Hi, next product: a table station with two robot arms, for labs that teach machines to handle clothes. Universities and company labs buy it through our dealers, who set it up and repair it with hand tools. We expect about 100 stations a year. It sits in the middle of the market: cost counts, but the arms must not feel like toys. You have our usual network: sheet metal, castings, plastics moulding and printing, machining, welding, coating, extrusions, woodwork, circuit boards, harness makers and the catalogue houses.

Both arms work over one table of ordinary height, with at least 1 x 1 m clear for the cloth. The table with everything hung on it stays within 1.4 m each way, and the station under 75 kg. Each arm reaches 700 mm from its base axis to the grip, holds the gripper at any angle, and swings its big joints at 180 degrees a second. It lifts 1.5 kg briefly at full reach; the daily work is garments up to 300 g, for hours. The jaws open 75 mm and pinch with 60 N, down to a single layer of cloth. Labs shift the arms about, so no new holes in the table each time. An arm switched on in any pose must know where it is before it moves, and people nearby must see that it is live.

Power is 24 V, 300 W in steady running for both arms; the bus is CAN at 1 Mbit/s. Supplies, stop button and computer are separate. Three cameras are already chosen. Each wrist gets one of 42 x 42 x 23 mm, 60 g, with two M3 threads 20 mm apart in its back. One of 90 x 25 x 25 mm, with two M3 45 mm apart, looks at the middle of the table from at least 800 mm up. Somebody will grab whatever holds it, so allow for a 50 N pull at the top. It's all indoors, with lint.

# The design

## What the cloth and the lift ask for

Any position at any angle needs six axes per arm, plus the jaws. The hardest case is 1.5 kg at full stretch. With the grip 758 mm from the shoulder, the load alone asks 1.5 x 9.81 x 0.758 = 11.2 N m. The arm's own weight adds about 14.7 N m, an estimate to be tested. So the shoulder needs 25.9 N m for a moment, and with a 300 g garment still 16.9 N m for hours.

## Choices weighed

| Question | Taken | Alternative | Why it loses |
|---|---|---|---|
| Reaching the cloth | Two folding arms at one edge | Gantry | Over a 1 m field its beams are longer than 1 m, in the overhead camera's view and in people's way |
| Drive | Geared motor | Motor straight on the joint | 0.8 N m peak against 25.9 |
| Elbow motor | On the elbow axis | At the shoulder, with a belt | Its drive weighs under 0.5 kg; moving it 264 mm saves at most 1.3 of 25.9 N m, and adds a belt and tensioner |
| Jaws | Sliding | Pivoting | For 75 mm, fingers of 90 mm turn asin(37.5/90) = 25° each, so the pads are parallel at one thickness only |
| Base | Two G-clamps | Bolts | New holes at every move |

## Two arms that fold on themselves

The upper arm is 264 mm between axes. The forearm is 245 mm along and 60 mm up, so 252 mm direct. Stretched out, 20 + 264 + 252 + 68 + 29 + 145 = 778 mm from base axis to grip. The 60 mm offset lets the forearm park above the upper arm: two joint barrels of 29 mm radius take 58 mm, and a 2 mm rubber pad fills the rest.

## One drive, two lengths

Every axis has a module of 57 mm diameter. All 14 share one motor end with 0.32 N m steady and 0.8 N m peak, so a dealer stocks few spares. Planetary gears give 40:1 in two stages or 10:1 in one. At 40:1, 180°/s is already 1,200 rpm at the motor; a higher ratio would raise that in proportion.

| Axis | Needed with 1.5 kg, stretched | Rated / peak |
|---|---|---|
| Base | acceleration only | 9 / 27 N m |
| Shoulder | 25.9 N m | 9 / 27 |
| Elbow | 14.1 | 9 / 27 |
| Wrist pitch | 5.2 | 3 / 7 |
| Wrist yaw, lying level | 3.2 | 3 / 7 |
| Roll | load close to the axis | 3 / 7 |
| Jaws | 1.5 | limited to 1.5 |

The needs include estimates of the arm's own weight. At the motor, 0.8 x 40 = 32 N m and 0.8 x 10 = 8 N m before losses, so the reducers set the peaks.

A crossed roller bearing carries each output. The base tilts its bearing with about 27 N m of the 63 it bears; yaw and roll reach about 3.2 of 34. Shoulder, elbow and wrist pitch sit in forks, with a second bearing on the far side.

## Knowing the pose at switch-on

One magnet turns with the rotor, and a second on a wheel geared 21:40. The pair of angles repeats only after 40 rotor turns, which is one full turn of a 40:1 joint, and no joint travels that far. For one rotor angle the wheel can stand at 40 angles, 360/40 = 9° apart. Gear play of 0.08 mm at its 8 mm radius is 0.6°.

## Links that do not sway

Two plates side by side are strong up and down but whippy sideways. At the forearm's windows, two loose 3 mm spars give 2 x 17.6 x 3³/12 = 79 mm⁴. Tied together 11.5 mm either side of the middle they approach 2 x 17.6 x 3 x 11.5² = 14,000 mm⁴. So both long links are boxes, with 1.2 mm webs above and below. The upper arm's plates are pocketed to 1.2 mm between their rows of screws. The arms must not feel like toys, so sway and gear play at the grip must be measured before release.

## Pinching one layer of cloth

A pinion of 9 mm pitch radius drives two racks, so both jaws move alike: 1.5 / 0.009 / 2 = 83 N each. Each jaw travels 44 mm on a size 9 rail. A pinch at the tips puts 83 N x 88 mm = 7.3 N m on a carriage of the long type, which bears 18.6. The pads are toed in by 0.4 mm, so their tips meet first.

## Table, clamps and post

The top is 1,200 mm square. The base plates take 70 mm at one edge and leave 1,130 mm clear. With an arm stretched backwards over the edge, 27 N m on a 25 mm lever asks 540 N of each of its two clamps. The base drive's 27 N m peak also pushes sideways with 27 / 0.128 = 211 N at each; whether they slip on the lacquer is to be tested.

A slotted 40 x 40 post stands 900 mm above the top. Its bracket tilts the camera 30°, so from 889 mm up it aims about 680 mm in from the arms' edge, near the middle. A 50 N pull at the top gives 47 N m at the post's steel foot plate.

## Materials and processes

At 200 arms a year, tooling for each link shape has few parts to spread over. Metal pieces are therefore cut from stock, and most plastic ones printed.

| Pieces | Material | Process |
|---|---|---|
| Module housings, stator carriers, caps, base and gripper housings, front ring | aluminium 6061-T6 | turned, then drilled or milled |
| Hubs, lock rings, rotors, pinion hub | aluminium 7075-T6 | turned; hubs, lock rings and pinion hub also milled |
| Saddles, plates, webs, forks, wrist, beam, finger carriers | aluminium 6061-T6 | milled |
| Racks | aluminium 7075-T6 | milled, hard anodised |
| Gripper pinion | steel C45 | hobbed, hardened |
| Encoder gears | brass C360 | turned, hobbed |
| Covers, fingers, guards, plug keepers, camera mount | PA12 | printed |
| Diffusers; pads and grip tape | acrylic; rubber | laser-cut |
| Driver and light boards | FR4 | assembled boards |
| Table top | MDF | routed, lacquered |
| Legs, aprons; post plate | steel S235 | sawn and welded; laser-cut |
| Post; camera bracket | aluminium 6063-T6; 5052-H32 | sawn profile; laser-cut and bent |

Motors, gear sets, bearings, rails, clamps, cameras and screws are bought.

## One chain of leads

Supply and bus share a four-wire lead that runs from module to module, seven per arm. Leads that cross moving joints have slack, and are held near their plugs; their bending life needs a test. The forearm's lights hang on the same 24 V. The wrist camera's lead loops back to a tie round the forearm, then hangs free.

## Building and mending

The table with its post and overhead camera comes first, then each arm's modules: bearing, lock ring and hub from the front, gears and motor from behind, then board and cap. Then come base, shoulder, upper arm, forearm, wrist and gripper, with the leads plugged in along the way. At the end the arm is clamped to the table. Each long link is built on one side plate, its lead is laid, and the second plate closes it. Screws hold the links together, so a dealer can swap a module with hand tools.

## Check against the brief

| Target | Verdict |
|---|---|
| 1 x 1 m clear, table height | Met: 1,200 x 1,130 mm, 750 mm high |
| Within 1.4 m | Met with the arms raised over the table: about 1.24 m with clamps and hanging leads. Folded and facing the table they would miss it: the elbows would stand out behind the edge, 1.44 m in all. So the controller, which isn't in the model, must park them turned 90° at the base, elbows outwards: 2 x (350 + 264 - 20 + 29) = 1,246 mm across, and with the grippers' 170 mm beams level about 1,200 + 170/2 - 35 = 1,250 mm deep |
| Under 75 kg | Met: 65 kg, partly estimated |
| Reach 700 mm | Met: 778 mm |
| Any gripper angle | Partly: six axes allow it closer in, within their travel, but not at full reach; open until the buyer answers the question below |
| 180°/s | Set to 216°/s; to be tested under load |
| 1.5 kg at full reach | 25.9 of 27 N m: a slow, short lift; to be tested. Brakes of 85 g at elbow, wrist pitch and wrist yaw would add 0.085 x 9.81 x (0.264 + 0.516 + 0.584) = 1.1 N m and use up the rest, so the shoulder's new drive needs a higher peak too |
| 300 g for hours | Missed at full stretch: even the empty arm exceeds the shoulder's rated 9 N m beyond about 460 mm. With the garment it needs 14.7 + 0.3 x 9.81 x 0.758 = 16.9 N m, and with the brakes 16.9 + 1.1 = 18.0 N m, so before release the shoulder must get a drive rated above that, one more spare for dealers to stock; if it is thicker than 57 mm, the forearm's 60 mm offset must grow too. The elbow needs 14.1 - 1.2 x 9.81 x 0.494 = 8.3 of its rated 9 N m, and the wrist's brakes add 0.085 x 9.81 x (0.252 + 0.320) = 0.5. That is too close for estimated weights: to be tested with the wrist's brakes on it, and if it fails, the elbow needs a stronger drive too |
| Jaws 75 mm | Met: 88 mm |
| 60 N, one layer | 83 N at the racks before friction; finger bending to be tested |
| No new holes | Met: clamps; their grip on the table to be tested |
| Pose at switch-on | Met by the gearing; sensor error to be tested |
| Visibly live | Met: a lit window on both sides of each forearm |
| 24 V, 300 W steady | 2 x 24 x 6 = 288 W at the 6 A allowed to each arm; short peaks go higher; to be tested with the brakes held open and the stronger shoulder drive |
| CAN, 1 Mbit/s | Met by the wiring: one chain of about 1.9 m per arm, where 40 m is usual; the lead on to the bus adapter must stay within the rest |
| Cameras, 800 mm | Met: 889 mm; field of view to be tested |
| 50 N on the post | Plate stress about 58 MPa over its full width, and 46,750 / (40 x 6.35²/6) = 174 over the post's 40 mm, of the steel's 235; the post's screwed joint and the screws in MDF to be tested |
| Lint | A 0.3 mm gap at each hub, but the jaws' rail and racks lie open; to be tested |
| Mid-market cost | Not costed: pieces, bought units and assembly must be priced before release |

Weak spots: there are no brakes, so an arm sinks when power goes, onto any hand beneath it. Before release, shoulder, elbow, wrist pitch and wrist yaw must get brakes that close without current but can be released by hand, so that nobody stays pinned, and the 1.1 N m that their weight adds to the 16.9 and 25.9 N m must be worked out again for the brakes chosen. The model doesn't have these changes yet: it still has the shoulder drive rated 9 N m and the forearm's 60 mm offset, and it lacks the brakes and their hand release. With the gripper pointing straight down, reach at the table falls to about 520 mm. Is that enough for the buyer, or are longer links worth a still stronger shoulder? At peak current the driver's bridge runs close to its temperature limit: 60 + 5.9 x 13.5 = 140 of 150 °C, if the cap stays at 60, which must be measured. So from 100 °C in the winding, or at a fault of the bridge, each driver lowers its current until the arm sinks damped; whether that comes in time is to be tested. Such an arm too can sink onto a hand, with the power still on, so once there are brakes the drivers must close them then as well.

design.py (build123d, millimetres) builds the pieces and their assembly, and ends with product, the parts list, where each made piece names the folder of its shop programs. Its other words: bodies: what moves as one, the first standing still; joins: how the copies of a body hold; joints: a tree, each at 0 in the pose drawn; stops: copies that meet at the end of a range; couples: gears, screws, belts and cables; order: each copy with the way it comes from, and how far; show: about six seconds of the product at work; yearly: how many are made in a year; spec: the ratings, loads, sizes and flows of such a product; drives: what moves each axis; tools: tool points with their payload; harnesses: wires and cables with their ends, holds and runs, cut to length; tolerances: datums, sizes and fits that matter, by piece. Part 1 of 3:

FILE: design.py
"""Two-arm table station: two six-axis arms with rack grippers, clamped to a table, and a camera post between them."""

from collections import defaultdict, namedtuple
from math import acos, atan2, cos, degrees, hypot, pi, radians, sin, tan

from build123d import *


# ---- Station
TABLE, TABLE_T, TABLE_H, TABLE_R = 1200, 35, 750, 3
LEG, LEG_SPAN, APRON, TUBE_WALL, FOOT_T = 50, 850, 40, 2, 5  # steel frame
LEG_L, APRON_L, APRON_SCREWS, APRON_HOLE, APRON_ACCESS = TABLE_H - TABLE_T - FOOT_T, LEG_SPAN - LEG, 600, 5.5, 12
POST, POST_CORE, SLOT_W, SLOT_LIP = 40, 6.8, 8.2, 4.3  # 40 x 40 profile with slot 8, core for M8
POST_H = 900
POST_PORT, POST_PORT_D, POST_DOWEL_D, POST_DOWEL_L = 15, 4.2, 5, 10  # at each end, dowels in two corner ports keep post and camera from turning
POST_DOWELS = [(-POST_PORT, -POST_PORT), (POST_PORT, POST_PORT)]
POST_L, POST_PLATE, POST_PLATE_T = POST_H + TABLE_T, (140, 120), 6.35  # it stands on a steel plate under the top
POST_PLATE_SCREWS = [(x, y) for x in (25, 125) for y in (-45, 45)]
BOOM_T, BOOM_W, BOOM_L, BOOM_TIP, BOOM_R, BOOM_TILT = 3.04, 70, 110, 32, 4, 30  # overhead camera's bracket
TOP_CAMERA, TOP_CAMERA_SCREWS = (25, 90, 25), 45
BASE_X, BASE_Y = 35, 350
PLATE_W, PLATE_L, PLATE_T, PLATE_R = 70, 200, 10, 8
PLATE_WINDOW_W, PLATE_WINDOWS = 44, ((37, 55), (73, 94))
CLAMP_X, CLAMP_Y = -10, 64

# ---- Axes. In each link x points forward, y left and z up when the arm is folded; folded is 0 degrees.
J1_Z, J2_X, J2_Z, UPPER_ARM, FOREARM, ELBOW_OFFSET, J5_X, J6_X, GRIP_X = 60.5, 20, 42, 264, 245, 60, 68, 29, 145
AXES = ("base", "shoulder", "elbow", "wrist pitch", "wrist yaw", "roll")
RANGES = ((-180, 150), (-3, 200), (0, 183), (-90, 90), (-90, 90), (-115, 115))
POSES = {"right": (-2, 86, 46, -9, 0, 48), "left": (-23, 91, 50, -3, -7, -38)}
SIDES = {"right": -1, "left": 1}
STROKE, GRIP_TORQUE = 44, 1.5
STOP_AT, STOP_W, STOP_DEEP, OVERRUN = 330, 6.2, 3, 2  # base and roll end just outside their ranges, where a screw's head meets the end of a groove

# ---- Fits
CLEAR = {2: 2.2, 2.5: 2.9, 3: 3.4, 4: 4.5, 8: 9}  # clearance holes
PITCH = {2: 0.4, 2.5: 0.45, 3: 0.5, 4: 0.7, 8: 1.25}
PLAY, TIGHT, BEARING_FIT, LEAD_IN = 0.05, 0.02, 0.01, 0.3
SLIP = 0.02  # play of pilots, of dowels in the piece that comes off, and of small bonded seats
SEAT_FIT = 0.03  # an output bearing's seat, N7 at its tight end: the ring gear opens it by 0.006, and 40 K of warming by 0.02
RING_FIT = 0.08  # the ring is ground to 0.016; the aluminium housing grows 0.02 more than the steel ring when it runs warm

# ---- Joint modules: z is the axis, the front face lies on z = 0
Size = namedtuple("Size", "name length gears bore width depth head screw groove keys")
LARGE = Size("Large", 56.5, 13.2, 25, 8, 5.5, 35, 16, 6, (0, 120, 240))  # 40 : 1, crossed roller bearing 25 x 41 x 8
SMALL = Size("Small", 46, 6.2, 30, 5, 4.5, 33, 12, 4, (0,))  # 10 : 1, crossed roller bearing 30 x 41 x 5; its fits take up its clearance
MODULE_D, ROOM_D, PILOT_D, PILOT_H = 57, 48, 42, 1.5
RACE_D, LEDGE_D, LEDGE_T = 41, 37, 1.8  # the output bearing's outer ring stands on a ledge of the housing
# A lock ring M43 x 0.5, drawn to 45 N m with thread-locker, clamps it there with 6.5 kN; the base's greatest tilt, 27 N m, pries with 2.8 kN.
LOCK_D, LOCK_PITCH, LOCK_NOSE, LOCK_SLOT, RELIEF_D, RELIEF_W, SEAL_GAP = 43, 0.5, 1.2, 4, 43.2, 1.1, 0.3
KIDNEY_R, KIDNEY_W, KIDNEY_ARC, KIDNEY_DEEP, HUB_GROOVE = 25.5, 3.7, 36, 9.5, (12.6, 21)  # pockets that save weight
HUB_LOBE_PCD, HUB_LOBE_D, SCALLOPS, SCALLOP_R, SCALLOP_W, SCALLOP_DEEP = 22.5, 7, ((118, 162), (188, 242)), 24, 6.35, 8
UNDERCUT_D, REAR_RIM, CAP_PILOT_H, DISH_D = 54.6, 7, 1.6, 45
DISH_FLOOR = {False: 1.2, True: 1.6}  # of a cap without and with an axle
FIX_PCD, OUT_PCD, CAP_PCD, DRIVE_PCD = 50, 27, 51.5, 16
CAP_SCREWS = [(CAP_PCD / 2 * cos(radians(a)), CAP_PCD / 2 * sin(radians(a))) for a in (0, 90, 175, 270)]  # one is out of step, so that the cap's boss lies under the bridge
HUB_UP, SPIGOT_D, SPIGOT_H, DOWEL_D, DOWEL_L, DOWEL_OUT = 3.5, 12, 2, 3, 8, 3
BOSS_D, BOSS_BORE, DRIVE_PIN_D, DRIVE_PIN_L, DRIVE_PIN_POSITION = 8, 8.1, 4, 4, 0.015
DRIVE_SLOT_L, DRIVE_SLOT_W, DRIVE_SEAT_DEEP = 5, 3.7, DRIVE_PIN_L + 0.5  # a radial slot across each driving pin's reamed seat leaves two flanks, which grip it
LAND_T, LAND_INSET, HUB_SHORT = 2.5, 1.5, 0.3  # a land stiffens the planet carrier against the hub screw; it lies in a recess of the hub, and touches it nowhere
RING_OD, RING_PD, SUN_PD, SECOND_SUN_PD, PLANET_M, PLANET_W, PLANET_PLATE = 45, 40.5, 4.5, 13.5, 0.375, 4, 2  # 108, 12 and 36 teeth
KEY_R, KEY_Z, DOG_D, DOG_L, SET_SCREW_L, RING_NOSE, LOCK_AT = 21.9, 2.4, 2, 1.5, 6, 1.8, 180  # the keyways' floors lie 1.2 outside the roots of the ring's teeth
# The motor end is the same in all modules; its heights count from the rear face.
CAP_T, BOARD_Z, BOARD_T, JOINT_Z, CUP_Z = 2, 5.6, 1.6, 11.5, 13
STATOR_D, STATOR_BORE, STACK_Z, STACK_T, COIL_OUT, SLOTS = 41, 16, 15.3, 10, 1.5, 12
BELL_D, BELL_BORE, DISC_Z, ROTOR_Z = 47, 41.6, 27.5, 29
SHAFT_D, ROTOR_RACE, ROTOR_BEARING_W, ROTOR_SEAT_Z = 6, 13, 5, 16.5  # two 686 bearings
SUN_SHANK, SUN_FIT, SUN_IN, JOURNAL_PLAY = 4, 0.025, 8, 0.03  # the sun's shank is ground to h4 and swells the journal by 0.017; it still slides into its bearings, and is bonded there
PHASE_PINS, HEAT_PINS = [(x, 15.3) for x in (-11.9, -8.5, -5.1)], [(-16, 9.5), (-16, 12)]  # the winding's pins and its thermistor's
# Two sensors read a magnet on the rotor and one on a wheel geared to it. The pair of angles repeats only after 40 rotor turns, and so gives the joint's angle.
ENCODER_M, ENCODER_TEETH, WHEEL_TEETH, ENCODER_BACKLASH, ENCODER_HUB, WHEEL_W = 0.4, 21, 40, 0.04, 7, 1.5
MAGNET_D, MAGNET_T, MAGNET_Z = 4, 1.5, 7.3
WHEEL_X, WHEEL_Z = -ENCODER_M * (ENCODER_TEETH + WHEEL_TEETH) / 2, MAGNET_Z + MAGNET_T
WHEEL_SHAFT, WHEEL_RACE, WHEEL_BEARING_W, WHEEL_FLANGE_D, WHEEL_FLANGE_T = 3, 6, 2.5, 7.2, 0.6  # flanged bearing MF63
WHEEL_SEAT_Z = JOINT_Z - WHEEL_FLANGE_T
BOARD_D, BOARD_SCREWS, MOUTH_X, SOCKET_Y = 47, [(-4, -20), (-4, 20)], 10.5, 12.6
SINK_AT, SINK_D, GAP_PAD_T, GAP_PAD_SQUEEZE = (-7.5, 6.5), 14, 1, 0.3  # the bridge's heat goes through the board and a soft pad into a boss of the cap
SINK_Z = BOARD_Z - BOARD_T - GAP_PAD_T + GAP_PAD_SQUEEZE
PLUG_W, PLUG_T, PLUG_L = 21, 5.2, 10  # room for an XT30 2+2 plug
SOCKET_Z, WINDOW_X, WINDOW_Y = BOARD_Z + PLUG_T / 2, MOUTH_X + 4, SOCKET_Y + PLUG_W / 2
SOCKETS = {"J1": SOCKET_Y, "J2": -SOCKET_Y}
KEEPER_T, KEEPER_Y, KEEPER_TOP, KEEPER_ANGLES, KEEPER_TIE_X = 2, 10, JOINT_Z + REAR_RIM, (-12, 12), 32.5
STUB_D, STUB_RACE, STUB_SEAT, STUB_W = 20, 27, 26.98, 4  # support bearing 6704, in a seat N7

# ---- Links
RING_T, GAP, DRIVE_T, IDLE_T, BARREL_R = 3, 0.5, 4.5, 5, 29
FRONT_Y = {LARGE: -27, SMALL: -22}  # front face of a module that lies across its link
DRIVE_Y = {size: y - HUB_UP for size, y in FRONT_Y.items()}  # inner faces of the fork round it
IDLE_Y = {size: y + size.length + GAP for size, y in FRONT_Y.items()}
SLEEVE_BORE, BASE_D, BASE_FOOT_D, BASE_FOOT_H, BASE_CLOCKING = 57.2, 62, 70, 11, 90
BASE_SCREWS = [(x, y) for x in (-27.5, 27.5) for y in (-16, 16)]
TURRET_T, TURRET_EDGE, TURRET_FLAT, TURRET_X, CHEEK_R = 10, 6, 20, (-18, 22), 20
TURRET_SCREWS, TURRET_DOWELS = ([(x, (TURRET_T + STOP_DEEP) / 2) for x in row] for row in ((-8, 2, 12), (-14, 18)))
LINK_W, PLATE_H, WEB_T, SPAR_Y = 44, 45, 3, 10
TONGUE_L, TONGUE_Z, TONGUE_T, TONGUE_SCREWS = 17, 16.5, 6.6, (4.5, 13.5)
TONGUE_NOTCH, SIDE_POCKET_H, PANEL_T = (14, 20), 24, 1.2
TONGUE_IN, TONGUE_OUT, SIDE_Y = TONGUE_Z - TONGUE_T / 2, TONGUE_Z + TONGUE_T / 2, LINK_W / 2 - WEB_T
Saddle = namedtuple("Saddle", "size length tongue window side")
SHOULDER_SADDLE = Saddle(LARGE, 42, SIDE_Y, (13, 34, 24), -1)
ELBOW_SADDLE = Saddle(LARGE, 42, SIDE_Y, (0, 30, 24), 1)
WRIST_SADDLE = Saddle(SMALL, 40, SPAR_Y, (13, 34, 24), -1)
SADDLE_TIP, SADDLE_WALL, SADDLE_END, SADDLE_FILLET, LID_T, LID_SCREW, TIE_HOLE = 8, 3, 4, 6.5, 1.8, 3.2, (35, 4)
SIDE_L = UPPER_ARM - SHOULDER_SADDLE.length - ELBOW_SADDLE.length
LUG_W, LUG_L, SIDE_LUGS, SPAR_LUGS = 6, 10, (-67.5, 0, 67.5), (-60, -20, 20, 60)  # on the webs of upper arm and forearm
ELBOW_R, ELBOW_BACK, ELBOW_FRONT, ELBOW_LOW, ELBOW_TOP, ELBOW_Y = 22, 4, 24, 31, 86, 13
ELBOW_SCREWS, ELBOW_RECESS = [(-6, 36.5), (18.5, 39), (15, 80)], 1.5
ELBOW_DOWELS = [(-4.5, 42.5), (8, 80)]
COVER_L, COVER_WALL, COVER_R = FOREARM - WRIST_SADDLE.length - ELBOW_FRONT, 1.5, 4
REST_PAD = 12, 40, ELBOW_OFFSET - 2 * BARREL_R
LIGHT_L, LIGHT_H, LIGHT_R, DIFFUSER_T, DIFFUSER_LAP, LIGHT_RIM = 124, 18, 5, 2, 2, 0.9
COVER_SCREWS = [(x, z) for x in (-66, 66) for z in (-14.5, 14.5)]
COVER_HOLE = 2.6  # ISO 273 coarse for M2, as the printed cover's length scatters
LIGHT_BOARD, LIGHT_SCREWS = (132, 18), [(-30, 5.2), (30, 5.2)]
YOKE_X, YOKE_Z, YOKE_R, YOKE_SCREWS, J5_Z = (29.5, 39), (22, 55), 19, (31, 38.5, 46), 40
YOKE_DOWELS = (25, 52)
YAW_CLOCKING, ROLL_CLOCKING = 50, 30  # these modules' sockets are turned to the left, where their leads have room
YOKE_MID, YOKE_EAR, YOKE_RIB, WRIST_NECK, WRIST_R, WRIST_T = sum(YOKE_X) / 2, 9, 7, 40, 20.5, 5

# ---- Gripper: x counts from the tool flange
CUP_D, CUP_FLOOR, CUP_RIM, CUP_DISH, FRONT_SPIGOT, FRONT_FLANGE = 60, 4.5, 5.5, 42, 5.5, 1.8
GRIP_MOTOR_X, FRONT_RING_T = CUP_RIM + GAP + SMALL.length, FRONT_SPIGOT + FRONT_FLANGE
CUP_L, RADIAL_X, RADIAL_ANGLES, TOP_ANGLE = GRIP_MOTOR_X + FRONT_SPIGOT, GRIP_MOTOR_X + 2.5, (60, 120, 240, 300), 180
GROOVE = 0.8  # the beam lies in a groove of the front ring and the rail in one of the beam, so that both racks mesh alike
BEAM_X = GRIP_MOTOR_X + FRONT_RING_T - GROOVE
BEAM_L, BEAM_W, BEAM_T, BRIDGE_L, BRIDGE_T, BEAM_SEAT = 170, 12, 10, 38, 3.5, 4.5
BEAM_POCKETS, BEAM_POCKET_W = ((31, 46.5), (53.5, 66.5)), 9
RAIL_X = BEAM_X + BEAM_T
RAIL_L, RAIL_W, RAIL_H, RAIL_PITCH, RAIL_SINK = BEAM_L, 9, 6.5, 20, 3.5  # miniature profile rail, size 9, with long carriages
CARRIAGE_L, CARRIAGE_BLOCK, CARRIAGE_W, CARRIAGE_H, CARRIAGE_Y, CARRIAGE_THREAD = 39.9, 29.9, 20, 10, 21, 3
CARRIAGE_SCREWS = [(a, b) for a in (-8, 8) for b in (-7.5, 7.5)]
RAIL_SCREWS = [side * k * RAIL_PITCH for side in (-1, 1) for k in (0.5, 2.5, 3.5)]
GEAR_M, PINION_TEETH, GEAR_W, BACKLASH, HEX, FLANGE_D, FLANGE_T = 1, 18, 5, 0.15, 8, 36, 4
PINION_R, PINION_X = GEAR_M * PINION_TEETH / 2, GRIP_MOTOR_X + HUB_UP + FLANGE_T
RACK_X, RACK_Y, RACK_BACK, RACK_SCREWS, RACK_SCREW_Z, RACK_GAPS = PINION_X + 0.3, (-52, 33), 16.5, (17, 27), 13, range(-16, 3)
JAW_STOP, JAW_STOP_OUT = (RACK_X + GEAR_W / 2, RACK_Y[1] + STROKE + DOWEL_D / 2), 4  # an open jaw's rack meets a dowel in the beam
GUARD_T, GUARD_SCREWS = 5.5, [(24.5, -5.5), (24.5, 5.5)]
CARRIER_X, CARRIER_T, CARRIER_Y, LEG_Z, LEG_LIP = RAIL_X + CARRIAGE_H, 3.5, (7, RACK_Y[1]), 10.5, 1.5
FINGER_X, FINGER_TIP, FINGER_H, FINGER_TIP_H, FINGER_HEEL, FINGER_SEAT = CARRIER_X + CARRIER_T, 150, 56, 7, 3, 4.5
FINGER_SLOPE = degrees(atan2((FINGER_H - FINGER_TIP_H) / 2, FINGER_TIP - FINGER_X - FINGER_HEEL))
PAD_L, PAD_T, FACING_T = 22, 1, 0.8
PAD_TOE = 0.4  # the pads' tips meet first, and still press when the fingers bend
CAMERA, CAMERA_T, CAMERA_AT, CAMERA_TILT, CAMERA_SCREWS = 42, 23, (29, 92), 25, 20  # CAMERA_AT: the middle of its back
USB_Z, USB_SHELL, USB_SCREWS, USB_THREAD = 8, (12.4, 6, 2), 18, 5  # USB 3 micro-B socket with the two M2 of a USB3 Vision screw lock
USB_BODY, USB_EARS, USB_BOOT_Y, USB_BOOT_END = (13, 14, 9), (24, 8), CAMERA / 2 + 10, -8
MOUNT_W, MOUNT_T, MOUNT_FOOT, MOUNT_X = 32, 5, 3.2, 6
MOUNT_SCREW_X, MOUNT_ANGLES, MOUNT_RIB_T, MOUNT_RIB_H = 3.2, (TOP_ANGLE - 18, TOP_ANGLE + 18), 3, 10

# ---- Leads and their holders
USB_D = 3.2
LEAD_D, TIE_X, TIE_W, TIE_T, CLIP_PAD, SPAR_CLIP = 4.9, 72, 3.6, 1, (12, 8), (44, 14)
WINDOW_R, WINDOW_DEEP = 3.3, 5.5
HORN_X, HORN_L = 32.5, 7  # the shoulder's and the wrist's lead are each tied to a horn of the saddle's cover
SLOT_EYE_Y, POST_CLIPS, POST_TIE, POST_MOUNT = 2.1 - POST / 2, (815, 440), 65, 500

UP, DOWN, AHEAD, BEHIND, LEFT, RIGHT = (0, 0, 1), (0, 0, -1), (1, 0, 0), (-1, 0, 0), (0, 1, 0), (0, -1, 0)
STANDING, HANGING = (Align.CENTER, Align.CENTER, Align.MIN), (Align.CENTER, Align.CENTER, Align.MAX)


# ---- Features that many pieces share


def across(y):
    """The plane of a link's side view (x, z) at y; it looks to the right."""
    return Plane.XZ.offset(-y)


def ring_of(pcd, count=6, start=30):
    return [(pcd / 2 * cos(a), pcd / 2 * sin(a)) for a in (radians(start + 360 * k / count) for k in range(count))]


def on(plane, points):
    """Places on a plane, for holes that go in against its normal and for their screws."""
    return [plane.location * Pos(*point) for point in points]


def under(plane, points):
    """The same from the plane's other side."""
    return [place * Rot(180, 0, 0) for place in on(plane, points)]


def radial(angle, radius, z):
    return Rot(0, 0, angle) * Pos(radius, 0, z) * Rot(0, 90, 0)


def level(z):
    return Plane.XY.offset(z)


def bored(places, d, depth):
    with Locations(places):
        Cylinder(d / 2, depth, align=HANGING, mode=Mode.SUBTRACT)


def reamed(places, d, depth):
    """A blind hole for a pin; it ends in the drill's point."""
    bored(places, d, depth)
    with Locations([place * Pos(0, 0, -depth) for place in places]):
        Cone(0, d / 2 - 0.1, 0.18 * (d - 0.2), align=HANGING, mode=Mode.SUBTRACT)


def dowel_seats(places, out=DOWEL_OUT, d=DOWEL_D, length=DOWEL_L):
    """For dowels that are pressed in until they stand so far out."""
    reamed(places, d - TIGHT, length - out + GAP)


def tapped(places, d, depth):
    """A blind thread, with its core hole two pitches deeper."""
    bored(places, d, depth)
    bored(places, d - PITCH[d], depth + 2 * PITCH[d])


def sunk(places, d, depth):
    """A hole for an ISO 10642 screw."""
    bored(places, CLEAR[d], depth)
    with Locations(places):
        Cone(d / 2, 1.12 * d, 0.62 * d, align=HANGING, mode=Mode.SUBTRACT)


def stepped(*run, inside=False):
    """(r, z) along a turned face given as z, d, z, d, ... z with z rising; every edge that stands out gets a lead-in."""
    heights, radii, out, points = run[::2], [d / 2 for d in run[1::2]], -1 if inside else 1, []
    for k, r in enumerate(radii):
        for z, way, other in ((heights[k], 1, k - 1), (heights[k + 1], -1, k + 1)):
            proud = not 0 <= other < len(radii) or out * (r - radii[other]) > 1.5 * LEAD_IN
            broken = proud and heights[k + 1] - heights[k] > 3 * LEAD_IN
            points += [(r - out * LEAD_IN, z), (r, z + way * LEAD_IN)][::way] if broken else [(r, z)]
    return points


def turned(outer, inner=()):
    """Revolves the section between an outer and an inner profile about z."""
    inner = inner or [(0, outer[0][1]), (0, outer[-1][1])]
    with BuildSketch(Plane.XZ) as section:
        with BuildLine():
            Polyline(*outer, *inner[::-1], close=True)
        make_face()
    revolve(section.sketch, Axis.Z)


def span(x, y, radius=0, mode=Mode.ADD):
    """A rectangle in the current sketch, from x[0] to x[1] and from y[0] to y[1]."""
    with Locations((sum(x) / 2, sum(y) / 2)):
        if radius:
            RectangleRounded(abs(x[1] - x[0]), abs(y[1] - y[0]), radius, mode=mode)
        else:
            Rectangle(abs(x[1] - x[0]), abs(y[1] - y[0]), mode=mode)


def block(x, y, z, mode=Mode.ADD):
    with Locations((sum(x) / 2, sum(y) / 2, sum(z) / 2)):
        Box(*(abs(b - a) for a, b in (x, y, z)), mode=mode)


def lobe(centre, radius, corners):
    """A circle joined by its tangents to corners (x, y, fillet) that run anticlockwise."""
    def touch(corner, way):
        dx, dy = corner[0] - centre[0], corner[1] - centre[1]
        angle = atan2(dy, dx) + way * acos(radius / hypot(dx, dy))
        return centre[0] + radius * cos(angle), centre[1] + radius * sin(angle)

    first, last = touch(corners[0], -1), touch(corners[-1], 1)
    with BuildSketch() as outline:
        with BuildLine():
            sides = Polyline(first, *(corner[:2] for corner in corners), last)
            TangentArc(last, first, tangent=sides % 1)
        make_face()
        for x, y, r in corners:
            if r:
                fillet(outline.vertices().sort_by_distance((x, y, 0))[0], r)
    return outline.sketch


def hub_holes(face, thickness, spigot=None):
    """What a link needs to sit on an output hub, whose face is that plane: six M3, the spigot's seat and the dowel's."""
    sunk(on(face.offset(thickness), ring_of(OUT_PCD)), 3, thickness)
    bored(under(face, [(0, 0)]), SPIGOT_D, spigot or thickness)
    bored(under(face, [(OUT_PCD / 2, 0)]), DOWEL_D + SLIP, thickness)


def fixing_screws(stop):
    """Where a module has its countersunk screws, and where the cap screw whose head is the joint's stop."""
    points = ring_of(FIX_PCD, 6, STOP_AT)
    return (points[1:], points[:1]) if stop else (points, [])


def module_holes(face, stop=False):
    """What a ring needs to carry a module, whose front face is that plane."""
    flush, proud = fixing_screws(stop)
    sunk(on(face.offset(RING_T), flush), 3, RING_T)
    if stop:
        bored(on(face.offset(RING_T), proud), CLEAR[3], RING_T)
    bored(under(face, [(0, 0)]), PILOT_D, RING_T)


def stop_groove(clocking, limits):
    """The groove in a link's face z = 0 for the stop of a module that is turned so far against it."""
    with BuildSketch() as groove:
        with BuildLine(mode=Mode.PRIVATE):
            path = CenterArc((0, 0), FIX_PCD / 2, STOP_AT + clocking - limits[1] - OVERRUN, limits[1] - limits[0] + 2 * OVERRUN)
        SlotArc(path, STOP_W)
    extrude(groove.sketch, amount=STOP_DEEP, dir=UP, mode=Mode.SUBTRACT)


def spur(module, teeth, backlash):
    """A gear's outline, with involute teeth of 20 degrees."""
    pitch = module * teeth / 2
    base, root, tip = pitch * cos(radians(20)), pitch - 1.25 * module, pitch + module
    foot = base if base > root + 0.2 * module else root - 0.1 * module

    def flank(r, side):
        roll = acos(base / max(r, base))
        angle = (pi * module / 2 - backlash) / (2 * pitch) + tan(radians(20)) - radians(20) - tan(roll) + roll
        return r * cos(angle), side * r * sin(angle)

    with BuildSketch(mode=Mode.PRIVATE) as tooth:
        with BuildLine():
            for side in (-1, 1):
                Polyline((0, 0), flank(foot, side))
                ThreePointArc(flank(foot, side), flank(pitch + 0.2 * module, side), flank(tip, side))
            ThreePointArc(flank(tip, -1), (tip, 0), flank(tip, 1))
        make_face()
    with BuildSketch(mode=Mode.PRIVATE) as gear:
        Circle(root)
        with PolarLocations(0, teeth):
            add(tooth.sketch)
    return gear.sketch


def plug_window(z):
    """The opening in a sleeve in front of the sockets of a module that stands in it."""
    with BuildSketch(Plane.YZ.offset(WINDOW_X)) as window:
        span((-WINDOW_Y, WINDOW_Y), z, 2.5)
    extrude(window.sketch, amount=BARREL_R, mode=Mode.SUBTRACT)


# ---- Joint modules


def bearing_back(size):
    return -size.depth - size.width


def ledge_back(size):
    return bearing_back(size) - LEDGE_T


def gear_back(size):
    """Where the gear set ends, above the rotor."""
    return bearing_back(size) - size.gears


def land_top(size):
    return bearing_back(size) + LAND_T


def land_d(size):
    return size.bore - 2 * LAND_INSET


def hub_floor(size):
    return land_top(size) + HUB_SHORT


def drive_pins(outward=0):
    return ring_of(DRIVE_PCD + 2 * outward, 3, 60)


def drive_slots():
    """The two end centres of each driving pin's slot."""
    half = (DRIVE_SLOT_L - DRIVE_SLOT_W) / 2
    return list(zip(drive_pins(-half), drive_pins(half)))


def boss_top(size):
    """The planet carrier's boss ends where the hub screw has 5 mm of thread in it."""
    return HUB_UP + SPIGOT_H - size.screw + 5


def ring_keys(size):
    """Dog-point screws stand in keyways on the ring gear's outside: they guide it in, and keep it from turning. The last one, in a cross slot, keeps it in."""
    return [radial(a, MODULE_D / 2, gear_back(size) + KEY_Z) for a in (*size.keys, LOCK_AT)]


def keeper_screws(radius, rear=0):
    return [radial(a, radius, rear + JOINT_Z + REAR_RIM / 2) for a in KEEPER_ANGLES]


def housing_profile(size):
    rear, mouth = JOINT_Z - size.length, LOCK_NOSE - size.depth
    return (stepped(rear, MODULE_D, 0),
            stepped(rear, ROOM_D, gear_back(size), RING_OD, ledge_back(size), LEDGE_D, bearing_back(size), RACE_D - SEAT_FIT, mouth, RELIEF_D, mouth + RELIEF_W, LOCK_D, 0, inside=True))


def housing(size):
    with BuildPart() as part:
        turned(*housing_profile(size))
        bored(on(level(gear_back(size)), [(0, 0)]), UNDERCUT_D, gear_back(size) + size.length - JOINT_Z - REAR_RIM)
        tapped(on(level(0), ring_of(FIX_PCD)), 3, 5.8)
        if size is SMALL:
            with BuildSketch():
                with BuildLine(mode=Mode.PRIVATE):
                    path = CenterArc((0, 0), KIDNEY_R, -KIDNEY_ARC / 2, KIDNEY_ARC)
                with PolarLocations(0, 6):
                    SlotArc(path, KIDNEY_W)
            extrude(amount=KIDNEY_DEEP, dir=DOWN, mode=Mode.SUBTRACT)
        tapped(under(level(JOINT_Z - size.length), CAP_SCREWS), 2, 5.2)
        bored(ring_keys(size), 3, MODULE_D / 2 - KEY_R)
        bored(keeper_screws(MODULE_D / 2, -size.length), 2, (MODULE_D - ROOM_D) / 2 + GAP)
    return part.part


def make_large_housing():
    return housing(LARGE)


def make_small_housing():
    return housing(SMALL)


def lock_thread(size):
    """Where a lock ring's thread begins and ends."""
    return LOCK_NOSE + LEAD_IN - size.depth, -0.1


def lock_ring_profile(size):
    start, end = lock_thread(size)
    return (stepped(-size.depth, RACE_D - SEAT_FIT - PLAY, start, LOCK_D, end, PILOT_D - PLAY, PILOT_H),
            stepped(-size.depth, LEDGE_D, -1, size.head + 2 * SEAL_GAP, PILOT_H, inside=True))


def lock_ring(size):
    """Its nose centres in the bearing's seat. Its rim is the module's pilot and a gap seal round the hub, with four slots for a castle socket."""
    with BuildPart() as part:
        turned(*lock_ring_profile(size))
        with PolarLocations(LEDGE_D / 2, 4):
            Box(2 * LOCK_SLOT, LOCK_SLOT, PILOT_H, align=STANDING, mode=Mode.SUBTRACT)
    return part.part


def make_large_lock_ring():
    return lock_ring(LARGE)


def make_small_lock_ring():
    return lock_ring(SMALL)


def hub_profile(size):
    rear, floor, top = bearing_back(size) + HUB_SHORT, hub_floor(size), HUB_UP + SPIGOT_H  # short, so that the screw clamps the inner ring
    collar = (size.bore + 5, GAP - size.depth) if size.head > size.bore + 5 else ()
    outer = stepped(rear, size.bore + BEARING_FIT, -size.depth, *collar, size.head, HUB_UP, SPIGOT_D - PLAY, top)
    recess = stepped(rear, land_d(size) + GAP, floor, BOSS_BORE, top, inside=True)[:-2]
    return outer, [*recess, (BOSS_BORE / 2, boss_top(size) + GAP), (CLEAR[4] / 2, boss_top(size) + GAP),
                   (CLEAR[4] / 2, top - 1.12 * 4 + CLEAR[4] / 2), (1.12 * 4, top)]


def hub(size):
    with BuildPart() as part:
        turned(*hub_profile(size))
        with BuildSketch(level(HUB_UP)):
            Circle(HUB_GROOVE[1] / 2)
            Circle(HUB_GROOVE[0] / 2, mode=Mode.SUBTRACT)
            with Locations(ring_of(HUB_LOBE_PCD, 6, 0)[1:]):
                Circle(HUB_LOBE_D / 2)
        extrude(amount=-size.groove, mode=Mode.SUBTRACT)
        tapped(on(level(HUB_UP), ring_of(OUT_PCD)), 3, 6.8)
        dowel_seats(on(level(HUB_UP), [(OUT_PCD / 2, 0)]))
        reamed(under(level(hub_floor(size)), drive_pins()), DRIVE_PIN_D - TIGHT, DRIVE_SEAT_DEEP)
        with BuildSketch(level(hub_floor(size))):
            for pin, (_, end) in zip(drive_pins(), drive_slots()):
                SlotCenterPoint(pin, end, DRIVE_SLOT_W)
        extrude(amount=DRIVE_SEAT_DEEP, dir=UP, mode=Mode.SUBTRACT)
    return part.part


def make_large_hub():
    return hub(LARGE)


def make_small_hub():
    return hub(SMALL)


def stator_carrier_profile():
    top = ROTOR_SEAT_Z + 2 * ROTOR_BEARING_W
    return (stepped(CAP_T, MODULE_D, JOINT_Z, ROOM_D - SLIP, CUP_Z, STATOR_BORE + 2, STACK_Z, STATOR_BORE - PLAY, top),
            stepped(CAP_T, ROOM_D, BOARD_Z, ROTOR_RACE - 1.5, ROTOR_SEAT_Z, ROTOR_RACE - BEARING_FIT, top, inside=True))


def make_stator_carrier():
    """A cup for the driver board, with a hub that carries the stator outside and the rotor's bearings inside."""
    with BuildPart() as part:
        turned(*stator_carrier_profile())
        with BuildSketch(level(BOARD_Z)) as relief:  # room for the board's parts and the encoder's gears
            Circle(WINDOW_Y)
            with Locations(BOARD_SCREWS):
                Circle(3, mode=Mode.SUBTRACT)
            for x, y in BOARD_SCREWS:
                fillet(relief.vertices().filter_by(lambda v: hypot(v.X, v.Y) > 22).sort_by_distance((x, y, 0))[:2], 3.3)
            span((MOUTH_X + PLUG_L - 2, BARREL_R), (PLUG_W / 2 - SOCKET_Y, SOCKET_Y - PLUG_W / 2), mode=Mode.SUBTRACT)  # a rib between the plugs
        extrude(amount=JOINT_Z - BOARD_Z, mode=Mode.SUBTRACT)
        with BuildSketch():
            for y in (-SOCKET_Y, SOCKET_Y):
                span((0, MODULE_D), (y - PLUG_W / 2, y + PLUG_W / 2), 3.3)
        extrude(amount=JOINT_Z, mode=Mode.SUBTRACT)
        with BuildSketch(level(CAP_T)):
            for start, end in SCALLOPS:
                with BuildLine(mode=Mode.PRIVATE):
                    path = CenterArc((0, 0), SCALLOP_R, start, end - start)
                SlotArc(path, SCALLOP_W)
        extrude(amount=SCALLOP_DEEP, dir=UP, mode=Mode.SUBTRACT)
        bored(under(level(CAP_T), CAP_SCREWS), CLEAR[2], JOINT_Z - CAP_T)
        tapped(under(level(BOARD_Z), BOARD_SCREWS), 2, 4.5)
        for points, d in ((PHASE_PINS, 2.4), (HEAT_PINS, 1.7), ([(WHEEL_X, 0)], WHEEL_RACE + SLIP)):
            bored(under(level(JOINT_Z), points), d, CUP_Z - JOINT_Z)
    return part.part


def rotor_profile():
    """The rotor's magnet lies on the end of its tail, in the encoder pinion's bore."""
    floor = ROTOR_Z - SUN_IN - 1
    return (stepped(WHEEL_Z, MAGNET_D, ROTOR_SEAT_Z + 0.2, SHAFT_D - JOURNAL_PLAY, ROTOR_SEAT_Z + 2 * ROTOR_BEARING_W, SHAFT_D + 1.8, DISC_Z, BELL_D - 2.4 - PLAY, ROTOR_Z),
            [(0, WHEEL_Z), (0, floor - 0.7), (SUN_SHANK / 2, floor), (SUN_SHANK / 2, ROTOR_Z - LEAD_IN), (SUN_SHANK / 2 + LEAD_IN, ROTOR_Z)])


def make_rotor():
    with BuildPart() as part:
        turned(*rotor_profile())
    return part.part


def cap_profile(stub):
    axle = (-GAP - STUB_W, STUB_D - SLIP) if stub else ()  # no shoulder: the support bearing floats
    return stepped(*axle, 0, MODULE_D, CAP_T, ROOM_D - SLIP, CAP_T + CAP_PILOT_H), ()


def cap(stub):
    with BuildPart() as part:
        turned(*cap_profile(stub))
        sunk(under(level(0), CAP_SCREWS), 2, CAP_T)
        bored(under(level(DISH_FLOOR[stub]), [(0, 0)]), DISH_D, CAP_T + CAP_PILOT_H)
        with Locations(SINK_AT):
            Cylinder(SINK_D / 2, SINK_Z, align=STANDING)
    return part.part


def make_rear_cap():
    return cap(False)


def make_axle_cap():
    return cap(True)


def make_gap_pad():
    """Bought; drawn at its free thickness, of which the board takes three tenths."""
    with BuildPart() as part:
        Cylinder(SINK_D / 2, GAP_PAD_T, align=STANDING)
    return part.part


def encoder_pinion_profile():
    """Its hub bears on the lower rotor bearing's inner ring."""
    tip, top = ENCODER_M * (ENCODER_TEETH / 2 + 1), WHEEL_Z + WHEEL_W + 0.3
    return ([(tip, MAGNET_Z), (tip, top), (ENCODER_HUB / 2, top), (ENCODER_HUB / 2, ROTOR_SEAT_Z)],
            [((MAGNET_D + SLIP) / 2, MAGNET_Z), ((MAGNET_D + SLIP) / 2, ROTOR_SEAT_Z)])


def encoder_wheel_profile():
    tip, top, end = ENCODER_M * (WHEEL_TEETH / 2 + 1), WHEEL_Z + WHEEL_W, WHEEL_SEAT_Z + WHEEL_BEARING_W
    collar, stub, pocket = WHEEL_SHAFT / 2 + 0.4, (WHEEL_SHAFT - SLIP) / 2, (MAGNET_D + PLAY) / 2
    return ([(ENCODER_HUB / 2, MAGNET_Z), (ENCODER_HUB / 2, WHEEL_Z), (tip, WHEEL_Z), (tip, top), (collar, top), (collar, WHEEL_SEAT_Z), (stub, WHEEL_SEAT_Z),
             (stub, end - LEAD_IN), (stub - LEAD_IN, end)], [(pocket, MAGNET_Z), (pocket, WHEEL_Z), (0, WHEEL_Z), (0, end)])


def encoder_gear(profile, teeth):
    outline = spur(ENCODER_M, teeth, ENCODER_BACKLASH)
    with BuildPart() as part:
        turned(*profile)
        extrude(outline, amount=ROTOR_Z, dir=UP, mode=Mode.INTERSECT)
    return part.part


def make_encoder_pinion():
    return encoder_gear(encoder_pinion_profile(), ENCODER_TEETH)


def make_encoder_wheel():
    return encoder_gear(encoder_wheel_profile(), WHEEL_TEETH)


def make_encoder_magnet():
    with BuildPart() as part:
        Cylinder(MAGNET_D / 2, MAGNET_T, align=STANDING)
    return part.part


def make_plug_keeper():
    """Screwed to a module whose leads move: two fingers stand behind its plugs, and each lead is tied to a horn"""
    heel, inner, end = MOUTH_X + PLUG_L + 0.2, SOCKET_Y - PLUG_W / 2 + GAP, KEEPER_TIE_X + 3.5
    with BuildPart() as part:
        with BuildSketch(level(BOARD_Z)):
            Circle(MODULE_D / 2 + KEEPER_T)
            Circle(MODULE_D / 2, mode=Mode.SUBTRACT)
            span((0, MODULE_D), (-KEEPER_Y, KEEPER_Y), mode=Mode.INTERSECT)
        extrude(amount=KEEPER_TOP - BOARD_Z)
        with BuildSketch(level(BOARD_Z)):
            Polygon((heel, inner), (BARREL_R, inner), (BARREL_R, KEEPER_Y - 3), (end - 1.2, KEEPER_Y - 3), (end - 1.2, KEEPER_Y - 4), (end, KEEPER_Y - 4), (end, KEEPER_Y),
                    (BARREL_R - 3, KEEPER_Y), (heel, inner + 3), align=None)
            mirror(about=Plane.XZ)
        extrude(amount=PLUG_T, dir=UP)
        sunk(keeper_screws(MODULE_D / 2 + KEEPER_T), 2, KEEPER_T + GAP)
    return part.part


def make_driver_board():
    with BuildPart() as part:
        with BuildSketch():
            Circle(BOARD_D / 2)
            span((MOUTH_X, BOARD_D), (-BOARD_D, BOARD_D), mode=Mode.SUBTRACT)
        extrude(amount=BOARD_T)
        bored(on(level(BOARD_T), BOARD_SCREWS), CLEAR[2], BOARD_T)
        bored(on(level(BOARD_T), PHASE_PINS), 1.2, BOARD_T)
        bored(on(level(BOARD_T), HEAT_PINS), 0.8, BOARD_T)
    return part.part


def make_stator():
    """Bought: twelve wound teeth with a thermistor between them, and five pins that are soldered into the driver board."""
    with BuildPart() as part:
        with BuildSketch(level(STACK_Z)):
            Circle(STATOR_D / 2)
            Circle(STATOR_D / 2 - 1.3, mode=Mode.SUBTRACT)
            with PolarLocations(STATOR_D / 2, SLOTS, 180 / SLOTS):
                Rectangle(4, 1.8, mode=Mode.SUBTRACT)
            Circle(STATOR_BORE / 2 + 3)
            Circle(STATOR_BORE / 2, mode=Mode.SUBTRACT)
            with PolarLocations(15, SLOTS):
                Rectangle(9, 2.6)
        extrude(amount=STACK_T)
        with Locations((0, 0, STACK_Z + STACK_T / 2)), PolarLocations(15.2, SLOTS):
            Box(7, 5.8, STACK_T + 2 * COIL_OUT)
        for pins, r in ((PHASE_PINS, 0.5), (HEAT_PINS, 0.3)):
            (x0, y0), (x1, y1) = pins[0], pins[-1]
            block((x0 - 1, x1 + 1), (y0 - 1, y1 + 1), (STACK_Z - COIL_OUT, STACK_Z))  # the pins' carrier
            with Locations(on(level(STACK_Z), pins)):
                Cylinder(r, STACK_Z - BOARD_Z + BOARD_T + 1, align=HANGING)
    return part.part


def make_magnet_ring():
    """Bought with the stator: fourteen magnets in a steel yoke."""
    with BuildPart() as part:
        turned(stepped(STACK_Z - GAP, BELL_D, ROTOR_Z), stepped(STACK_Z - GAP, BELL_D - 3, DISC_Z, BELL_D - 2.4, ROTOR_Z, inside=True))
        with BuildSketch(level(STACK_Z)):
            Circle(BELL_D / 2 - 1)
            Circle(BELL_BORE / 2, mode=Mode.SUBTRACT)
            with PolarLocations(BELL_BORE / 2, 14):
                Rectangle(6, 1.5, mode=Mode.SUBTRACT)
        extrude(amount=STACK_T)
    return part.part


def inner_track(bore, outside, width, play=0):
    """(r, z) along the outside of a bearing's inner ring, with the groove that the rolling row runs in"""
    land, groove = (bore / 2 + share * (outside - bore) + play for share in (0.16, 0.1))
    return [(land, 0.35 * width + play), (groove, 0.35 * width + play), (groove, 0.65 * width - play), (land, 0.65 * width - play)]


def inner_ring(bore, outside, width):
    track = inner_track(bore, outside, width)
    with BuildPart() as part:
        turned([(track[0][0], 0), *track, (track[0][0], width)], [(bore / 2, 0), (bore / 2, width)])
    return part.part


def outer_ring(bore, outside, width, flanged=False):
    """With the rolling row and the seals, which lie a little below the ring's faces."""
    row, race, r = inner_track(bore, outside, width, PLAY), outside / 2 - 0.16 * (outside - bore), outside / 2
    with BuildPart() as part:
        turned([(r - 0.3, 0), (r, 0.3), (r, width - 0.3), (r - 0.3, width)],
               [(race, 0), (race, 0.3), (row[0][0], 0.3), *row, (row[0][0], width - 0.3), (race, width - 0.3), (race, width)])
        if flanged:
            turned(stepped(0, WHEEL_FLANGE_D, WHEEL_FLANGE_T), [(race, 0), (race, WHEEL_FLANGE_T)])
    return part.part


def planets(sun, z0, z1, plate_z):
    """Three planets that turn on pins in a carrier plate; drawn as one with it, over their tips, and ring and suns at their roots"""
    with Locations((0, 0, z0)), PolarLocations((RING_PD + sun) / 4, 3):
        Cylinder((RING_PD - sun) / 4 + PLANET_M, z1 - z0, align=STANDING)
        Cylinder(2, plate_z - z0, align=STANDING)


def ring_gear(size):
    """Bought gear set: it stops on the housing's ledge. Its nose is loose in the housing, so that the keyways find their keys before it is pressed."""
    back, front = gear_back(size), ledge_back(size)
    with BuildPart() as part:
        turned(stepped(back, RING_OD + RING_FIT, front - RING_NOSE, RING_OD - PLAY, front), stepped(back, RING_PD + 2.5 * PLANET_M, front, inside=True))
        with Locations([Rot(0, 0, a) for a in size.keys]):
            block((KEY_R, RING_OD), (-(DOG_D + PLAY) / 2, (DOG_D + PLAY) / 2), (back, front), Mode.SUBTRACT)
        with Locations(Rot(0, 0, LOCK_AT) * Pos(0, 0, back + KEY_Z)):
            block((KEY_R, RING_OD), (-RING_OD, RING_OD), (-DOG_D / 2 - 0.1, DOG_D / 2 + 0.1), Mode.SUBTRACT)
    return part.part


def planet_carrier(size):
    """Bought gear set: the output stage; on its land stand a tapped boss and three driving pins that are pressed into the hub."""
    top = bearing_back(size)
    with BuildPart() as part:
        turned(stepped(top - PLANET_PLATE, size.head, top - 0.3, size.bore + 2, top, land_d(size), land_top(size), BOSS_D - PLAY, boss_top(size)))
        with Locations(on(level(land_top(size)), drive_pins())):
            Cylinder(DRIVE_PIN_D / 2, DRIVE_PIN_L, align=STANDING)
        chamfer(part.edges().filter_by(GeomType.CIRCLE).filter_by(lambda e: abs(e.radius - DRIVE_PIN_D / 2) < 0.01).group_by(Axis.Z)[-1], LEAD_IN)
        if size is LARGE:
            planets(SECOND_SUN_PD, top - 7.2, top - 2.2, top - PLANET_PLATE)
        else:
            planets(SUN_PD, gear_back(size), top - 2.2, top - PLANET_PLATE)
        bored(on(level(boss_top(size)), [(0, 0)]), 4, 6.1)
    return part.part


def make_first_stage():
    """Bought gear set of the large modules: the first planets, whose carrier is the second sun."""
    z = gear_back(LARGE) + PLANET_W + 0.2
    with BuildPart() as part:
        turned(stepped(z, 29, z + 1.5, SECOND_SUN_PD - 2.5 * PLANET_M, z + 6.8))
        planets(SUN_PD, gear_back(LARGE), z - 0.2, z)
    return part.part


def sun(size):
    top = size.length + gear_back(size) + PLANET_W
    with BuildPart() as part:
        turned(stepped(ROTOR_Z - SUN_IN, SUN_SHANK + SUN_FIT, ROTOR_Z, SUN_PD + 1.5, ROTOR_Z + GAP, SUN_PD - 2.5 * PLANET_M, top))
    return part.part


def screw(name):
    """A standard screw by its name, such as ISO4762 M3x8."""
    norm, sizes = name.split()
    d, length = map(float, sizes.lstrip("M").split("x"))
    cap, button = {2: 1.9, 3: 2.75, 4: 3.5, 8: 6.5}.get(d, 0), {2.5: 2.35, 3: 2.85, 8: 7}.get(d, 0)
    head = {"ISO4762": [(d / 2, 0), (cap, 0), (cap, 0.9 * d), (cap - 0.1 * d, d)],
            "ISO7380": [(d / 2, 0), (button, 0), (button, 0.08 * d), (0.75 * button, 0.36 * d), (0.42 * button, 0.55 * d)],
            "ISO10642": [(d / 2, -0.62 * d), (1.12 * d, 0)],
            "TAPPING": [(d / 2, 0), (0.95 * d, 0), (0.95 * d, 0.48 * d), (0.62 * d, 0.83 * d)]}[norm]
    tip = [(0.1 * d, -length), (d / 2, 0.8 * d - length)] if norm == "TAPPING" else [(0.38 * d, -length), (d / 2, 0.12 * d - length)]
    with BuildPart() as part:
        turned(tip + head)
        with BuildSketch(level(head[-1][1])):
            RegularPolygon((0.4 if norm == "ISO4762" else 0.31) * d, 6, major_radius=False)
        extrude(amount=-0.42 * d, mode=Mode.SUBTRACT)
    return part.part


def make_set_screw():
    """ISO 4028 M3, with its dog point on z = 0."""
    with BuildPart() as part:
        turned([(DOG_D / 2, 0), (DOG_D / 2, DOG_L), (1.5, DOG_L + 0.5), (1.5, SET_SCREW_L - LEAD_IN), (1.5 - LEAD_IN, SET_SCREW_L)])
        with BuildSketch(level(SET_SCREW_L)):
            RegularPolygon(0.75, 6, major_radius=False)
        extrude(amount=-2, mode=Mode.SUBTRACT)
    return part.part


def dowel(d, length):
    with BuildPart() as part:
        turned(stepped(0, d, length))
    return part.part


# ---- Base and shoulder


def make_table_plate():
    with BuildPart() as part:
        with BuildSketch():
            RectangleRounded(PLATE_W, PLATE_L, PLATE_R)
            for start, end in PLATE_WINDOWS:
                for side in (-1, 1):
                    span((-PLATE_WINDOW_W / 2, PLATE_WINDOW_W / 2), (side * start, side * end), PLATE_R, Mode.SUBTRACT)
        extrude(amount=-PLATE_T)
        sunk(under(level(-PLATE_T), BASE_SCREWS), 4, PLATE_T)
    return part.part


CLAMP_LOW = -PLATE_T - TABLE_T - 22  # top of the clamp's lower arm

def make_clamp_frame():
    """Bought G-clamp: its anvil stands on z = 0 and its back lies beyond the table's edge."""
    back = -BASE_X - CLAMP_X - 3
    with BuildPart() as part:
        with BuildSketch(Plane.XZ) as bow:
            with BuildLine():
                Polyline((4, 4), (4, 11), (back + 6, 19), (back - 13, 19), (back - 13, CLAMP_LOW - 14), (0, CLAMP_LOW - 14), (0, CLAMP_LOW), (back, CLAMP_LOW),
                         (back, 7), (-6, 5), (-6, 4), close=True)
            make_face()
            fillet(bow.vertices().filter_by(lambda v: abs(v.X - back + 13) < 0.1), 14)
            fillet(bow.vertices().filter_by(lambda v: abs(v.X - back) < 0.1), 5)
        extrude(amount=4, both=True)
        Cylinder(8, 6, align=STANDING)
        with Locations((0, 0, CLAMP_LOW + 1)):
            Cylinder(8, 16, align=HANGING)
            Cylinder(4, 16, align=HANGING, mode=Mode.SUBTRACT)
    return part.part


def make_clamp_spindle():
    """Its pad bears on z = 0; a sliding bar turns it."""
    with BuildPart() as part:
        turned(stepped(-84, 12, -70, 8, -5, 18, 0))
        with Locations((0, 0, -77)):
            Cylinder(2.5, 64, rotation=(0, 90, 0))
    return part.part


def base_profile():
    top = J1_Z - GAP
    return stepped(0, BASE_FOOT_D, BASE_FOOT_H, BASE_D, top), stepped(0, SLEEVE_BORE, top - RING_T, PILOT_D, top, inside=True)[:-2] + [(PILOT_D / 2, top)]


def make_base_housing():
    with BuildPart() as part:
        turned(*base_profile())
        module_holes(level(J1_Z - HUB_UP), stop=True)
        tapped(under(level(0), [(y, x) for x, y in BASE_SCREWS]), 4, 7.1)
        plug_window((-5, KEEPER_TOP + 2 * GAP))
    return part.part


def shoulder_outline():
    return lobe((J2_X, J2_Z), CHEEK_R, [(TURRET_X[0], 14, 6), (TURRET_X[0], 0, 0), (TURRET_X[1], 0, 0), (TURRET_X[1], TURRET_T + 4, 10)])


def make_shoulder_bracket():
    """An angle: a disc on the base's hub, and the cheek that the shoulder's hub drives against."""
    drive, idle = DRIVE_Y[LARGE], IDLE_Y[LARGE]
    with BuildPart() as part:
        with BuildSketch() as disc:
            Circle(BASE_D / 2)
            span(TURRET_X, (drive - DRIVE_T, idle))
            span((-BASE_D, BASE_D), (idle, BASE_D), mode=Mode.SUBTRACT)
            fillet(disc.vertices().filter_by(lambda v: 15 < abs(v.Y) < 27), 6.5)
        extrude(amount=TURRET_T)
        with BuildSketch(Plane.XZ):  # bevelled where the upper arm comes down
            Polygon((TURRET_FLAT, TURRET_T), (BASE_D / 2 + 1, TURRET_EDGE - GAP), (BASE_D / 2 + 1, TURRET_T), align=None)
            mirror(about=Plane.YZ)
        extrude(amount=BASE_D, both=True, mode=Mode.SUBTRACT)
        extrude(across(drive) * shoulder_outline(), amount=DRIVE_T, dir=RIGHT)
        hub_holes(level(0), TURRET_T)
        hub_holes(across(drive).shift_origin((J2_X, drive, J2_Z)), DRIVE_T)
        stop_groove(BASE_CLOCKING, RANGES[0])
        tapped(under(across(idle), TURRET_SCREWS), 3, 7.8)
        dowel_seats(under(across(idle), TURRET_DOWELS))
    return part.part


def support_seat(y, centre):
    """The seat of a support bearing in an idle cheek whose inner face lies at y."""
    bored(on(across(y), [centre]), STUB_SEAT, STUB_W)
    bored(on(across(y), [centre]), STUB_RACE - 2.4, IDLE_T)


def make_shoulder_cheek():
    y = IDLE_Y[LARGE]
    with BuildPart() as part:
        extrude(across(y) * shoulder_outline(), amount=IDLE_T, dir=LEFT)
        support_seat(y, (J2_X, J2_Z))
        bored(on(across(y), TURRET_SCREWS), CLEAR[3], IDLE_T)
        bored(on(across(y), TURRET_DOWELS), DOWEL_D + SLIP, IDLE_T)
    return part.part


# ---- Saddles: each carries a module across its link. The axis is y, and the link lies toward +x.


def lid_y(kind):
    return FRONT_Y[kind.size] + kind.size.length - LID_T


def lid_screws(kind):
    return [(kind.length - LID_SCREW, side * (BARREL_R - LID_SCREW)) for side in (-1, 1)]


def tongue_screws(root, way=1, height=0):
    return [(root + way * x, height + z) for x in TONGUE_SCREWS for z in (-TONGUE_Z, TONGUE_Z)]


def tongue_dowels(root, way=1, height=0):
    """Between the screws of a spar"""
    return [(root + way * sum(TONGUE_SCREWS) / 2, height + z) for z in (-TONGUE_Z, TONGUE_Z)]


def both_sides(y, points):
    """Places on the faces at -y and y."""
    return on(across(-y), points) + under(across(y), points)


def saddle_side(kind, clearance=0.2):
    """The side view of a saddle behind its module."""
    with BuildSketch() as side:
        span((SADDLE_TIP, kind.length), (-BARREL_R, BARREL_R))
        chamfer(side.vertices().group_by(Axis.X)[-1], 1)
        Circle(MODULE_D / 2 + clearance, mode=Mode.SUBTRACT)
    return side.sketch


def saddle(kind):
    front, back, end = FRONT_Y[kind.size], lid_y(kind), kind.length
    with BuildPart() as part:
        with BuildSketch(across(front)) as ring:
            span((0, end), (-BARREL_R, BARREL_R))
            chamfer(ring.vertices().group_by(Axis.X)[-1], 1)
            Circle(BARREL_R)
        extrude(amount=RING_T)
        with BuildSketch(across(back)):
            add(saddle_side(kind))
            span((-end, end - SADDLE_END), (SADDLE_WALL - BARREL_R, BARREL_R - SADDLE_WALL), SADDLE_FILLET, Mode.SUBTRACT)
        extrude(amount=back - front)
        block((end, end + TONGUE_L), (-kind.tongue, kind.tongue), (-TONGUE_OUT, TONGUE_OUT))
        block((BARREL_R, end + TONGUE_L), (-kind.tongue, back), (-TONGUE_IN, TONGUE_IN), Mode.SUBTRACT)  # cable way
        with BuildSketch(level(kind.side * BARREL_R)):
            span(kind.window[:2], (-kind.window[2] / 2, kind.window[2] / 2), WINDOW_R)
        extrude(amount=-kind.side * WINDOW_DEEP, mode=Mode.SUBTRACT)
        if kind.size is LARGE:  # the wide tongues are forked
            with BuildSketch():
                span((end + TONGUE_L - TONGUE_NOTCH[0], end + 2 * TONGUE_L), (-TONGUE_NOTCH[1] / 2, TONGUE_NOTCH[1] / 2), WINDOW_R)
            extrude(amount=TONGUE_OUT, both=True, mode=Mode.SUBTRACT)
        if kind is ELBOW_SADDLE:  # with the window, this hole leaves a bridge for a cable tie
            bored(on(level(BARREL_R), [TIE_HOLE]), CLEAR[3], SADDLE_WALL + SADDLE_FILLET)
        module_holes(across(front))
        tapped(both_sides(kind.tongue, tongue_screws(end)), 3, 5.8)
        if kind is WRIST_SADDLE:
            dowel_seats(both_sides(kind.tongue, tongue_dowels(end)))
        tapped(under(across(back), lid_screws(kind)), 2, 5)
    return part.part


def make_shoulder_saddle():
    return saddle(SHOULDER_SADDLE)


def make_elbow_saddle():
    return saddle(ELBOW_SADDLE)


def make_wrist_saddle():
    return saddle(WRIST_SADDLE)


def make_rest_pad():
    """Rubber under the wrist saddle: the folded forearm lies with it on the shoulder saddle"""
    with BuildPart() as part:
        with BuildSketch():
            RectangleRounded(*REST_PAD[:2], WINDOW_R)
        extrude(amount=REST_PAD[2])
    return part.part


def saddle_cover(kind):
    y = lid_y(kind)
    with BuildPart() as part:
        extrude(across(y) * saddle_side(kind, GAP), amount=LID_T, dir=LEFT)
        if kind is not ELBOW_SADDLE:  # a lead comes out here, beside the plane in which the arm folds
            with BuildSketch(across(y)):
                span((20, HORN_X), (-SOCKET_Y - 4.5, -SOCKET_Y + 4.5), 2)
            extrude(amount=-LID_T, mode=Mode.SUBTRACT)
            end = y + LID_T + HORN_L
            block((HORN_X, HORN_X + 3), (y, end), (-SOCKET_Y - 2.5, -SOCKET_Y + 2.5))
            block((HORN_X, HORN_X + 4), (end - 1.2, end), (-SOCKET_Y - 2.5, -SOCKET_Y + 2.5))
        if kind is WRIST_SADDLE:
            block((kind.length - 4, kind.length), (y - 3, y), (0.3 - TONGUE_IN, TONGUE_IN - 0.3))
        else:  # a lip closes the cable way beside the side plate
            block((kind.length - 1.5, kind.length), (LINK_W / 2, y), (0.3 - TONGUE_IN, TONGUE_IN - 0.3))
        sunk(under(across(y + LID_T), lid_screws(kind)), 2, LID_T)
    return part.part


def make_shoulder_cover():
    return saddle_cover(SHOULDER_SADDLE)


def make_elbow_cover():
    return saddle_cover(ELBOW_SADDLE)


def make_wrist_cover():
    return saddle_cover(WRIST_SADDLE)


# ---- Upper arm: its pieces lie about the middle between the saddles

SIDE_SCREWS = tongue_screws(-SIDE_L / 2) + tongue_screws(SIDE_L / 2, -1) + [(x, z) for x in SIDE_LUGS for z in (-TONGUE_Z, TONGUE_Z)]
SIDE_EDGE, SIDE_FLOOR, SIDE_RIB = 2, PANEL_T - LINK_W / 2, 8


def make_side_plate():
    with BuildPart() as part:
        block((-SIDE_L / 2 + 0.1, SIDE_L / 2 - 0.1), (-LINK_W / 2, -SIDE_Y), (-PLATE_H / 2, PLATE_H / 2))
        fillet(part.edges().filter_by(Axis.X).group_by(Axis.Y)[0], SIDE_EDGE)
        with BuildSketch(across(SIDE_FLOOR)):  # pockets in the inner face
            for side in (-1, 1):
                span((side * CLIP_PAD[0] / 2, side * (SIDE_L - SIDE_RIB) / 2), (-SIDE_POCKET_H / 2, SIDE_POCKET_H / 2), SADDLE_FILLET)
        extrude(amount=WEB_T, dir=LEFT, mode=Mode.SUBTRACT)
        sunk(on(across(-LINK_W / 2), SIDE_SCREWS), 3, WEB_T)
    return part.part


def web(length, half, top, stations):
    """One above and one below close a link to a box; the link's sides are screwed to its lugs."""
    with BuildPart() as part:
        block((-length / 2, length / 2), (-half, half), (top - PANEL_T, top))
        with Locations([(x, side * (half - LUG_L / 2), top) for x in stations for side in (-1, 1)]):
            Box(LUG_W, LUG_L, top - TONGUE_IN, align=HANGING)
        tapped(both_sides(half, [(x, TONGUE_Z) for x in stations]), 3, 5.8)
    return part.part


def make_upper_arm_web():
    return web(SIDE_L - 0.2, SIDE_Y, PLATE_H / 2, SIDE_LUGS)


# ---- Elbow fork, about the elbow's axis


def elbow_outline():
    return lobe((0, 0), ELBOW_R, [(ELBOW_FRONT, ELBOW_LOW - 5, 0), (ELBOW_FRONT, ELBOW_TOP, 2), (ELBOW_BACK, ELBOW_TOP, 4)])
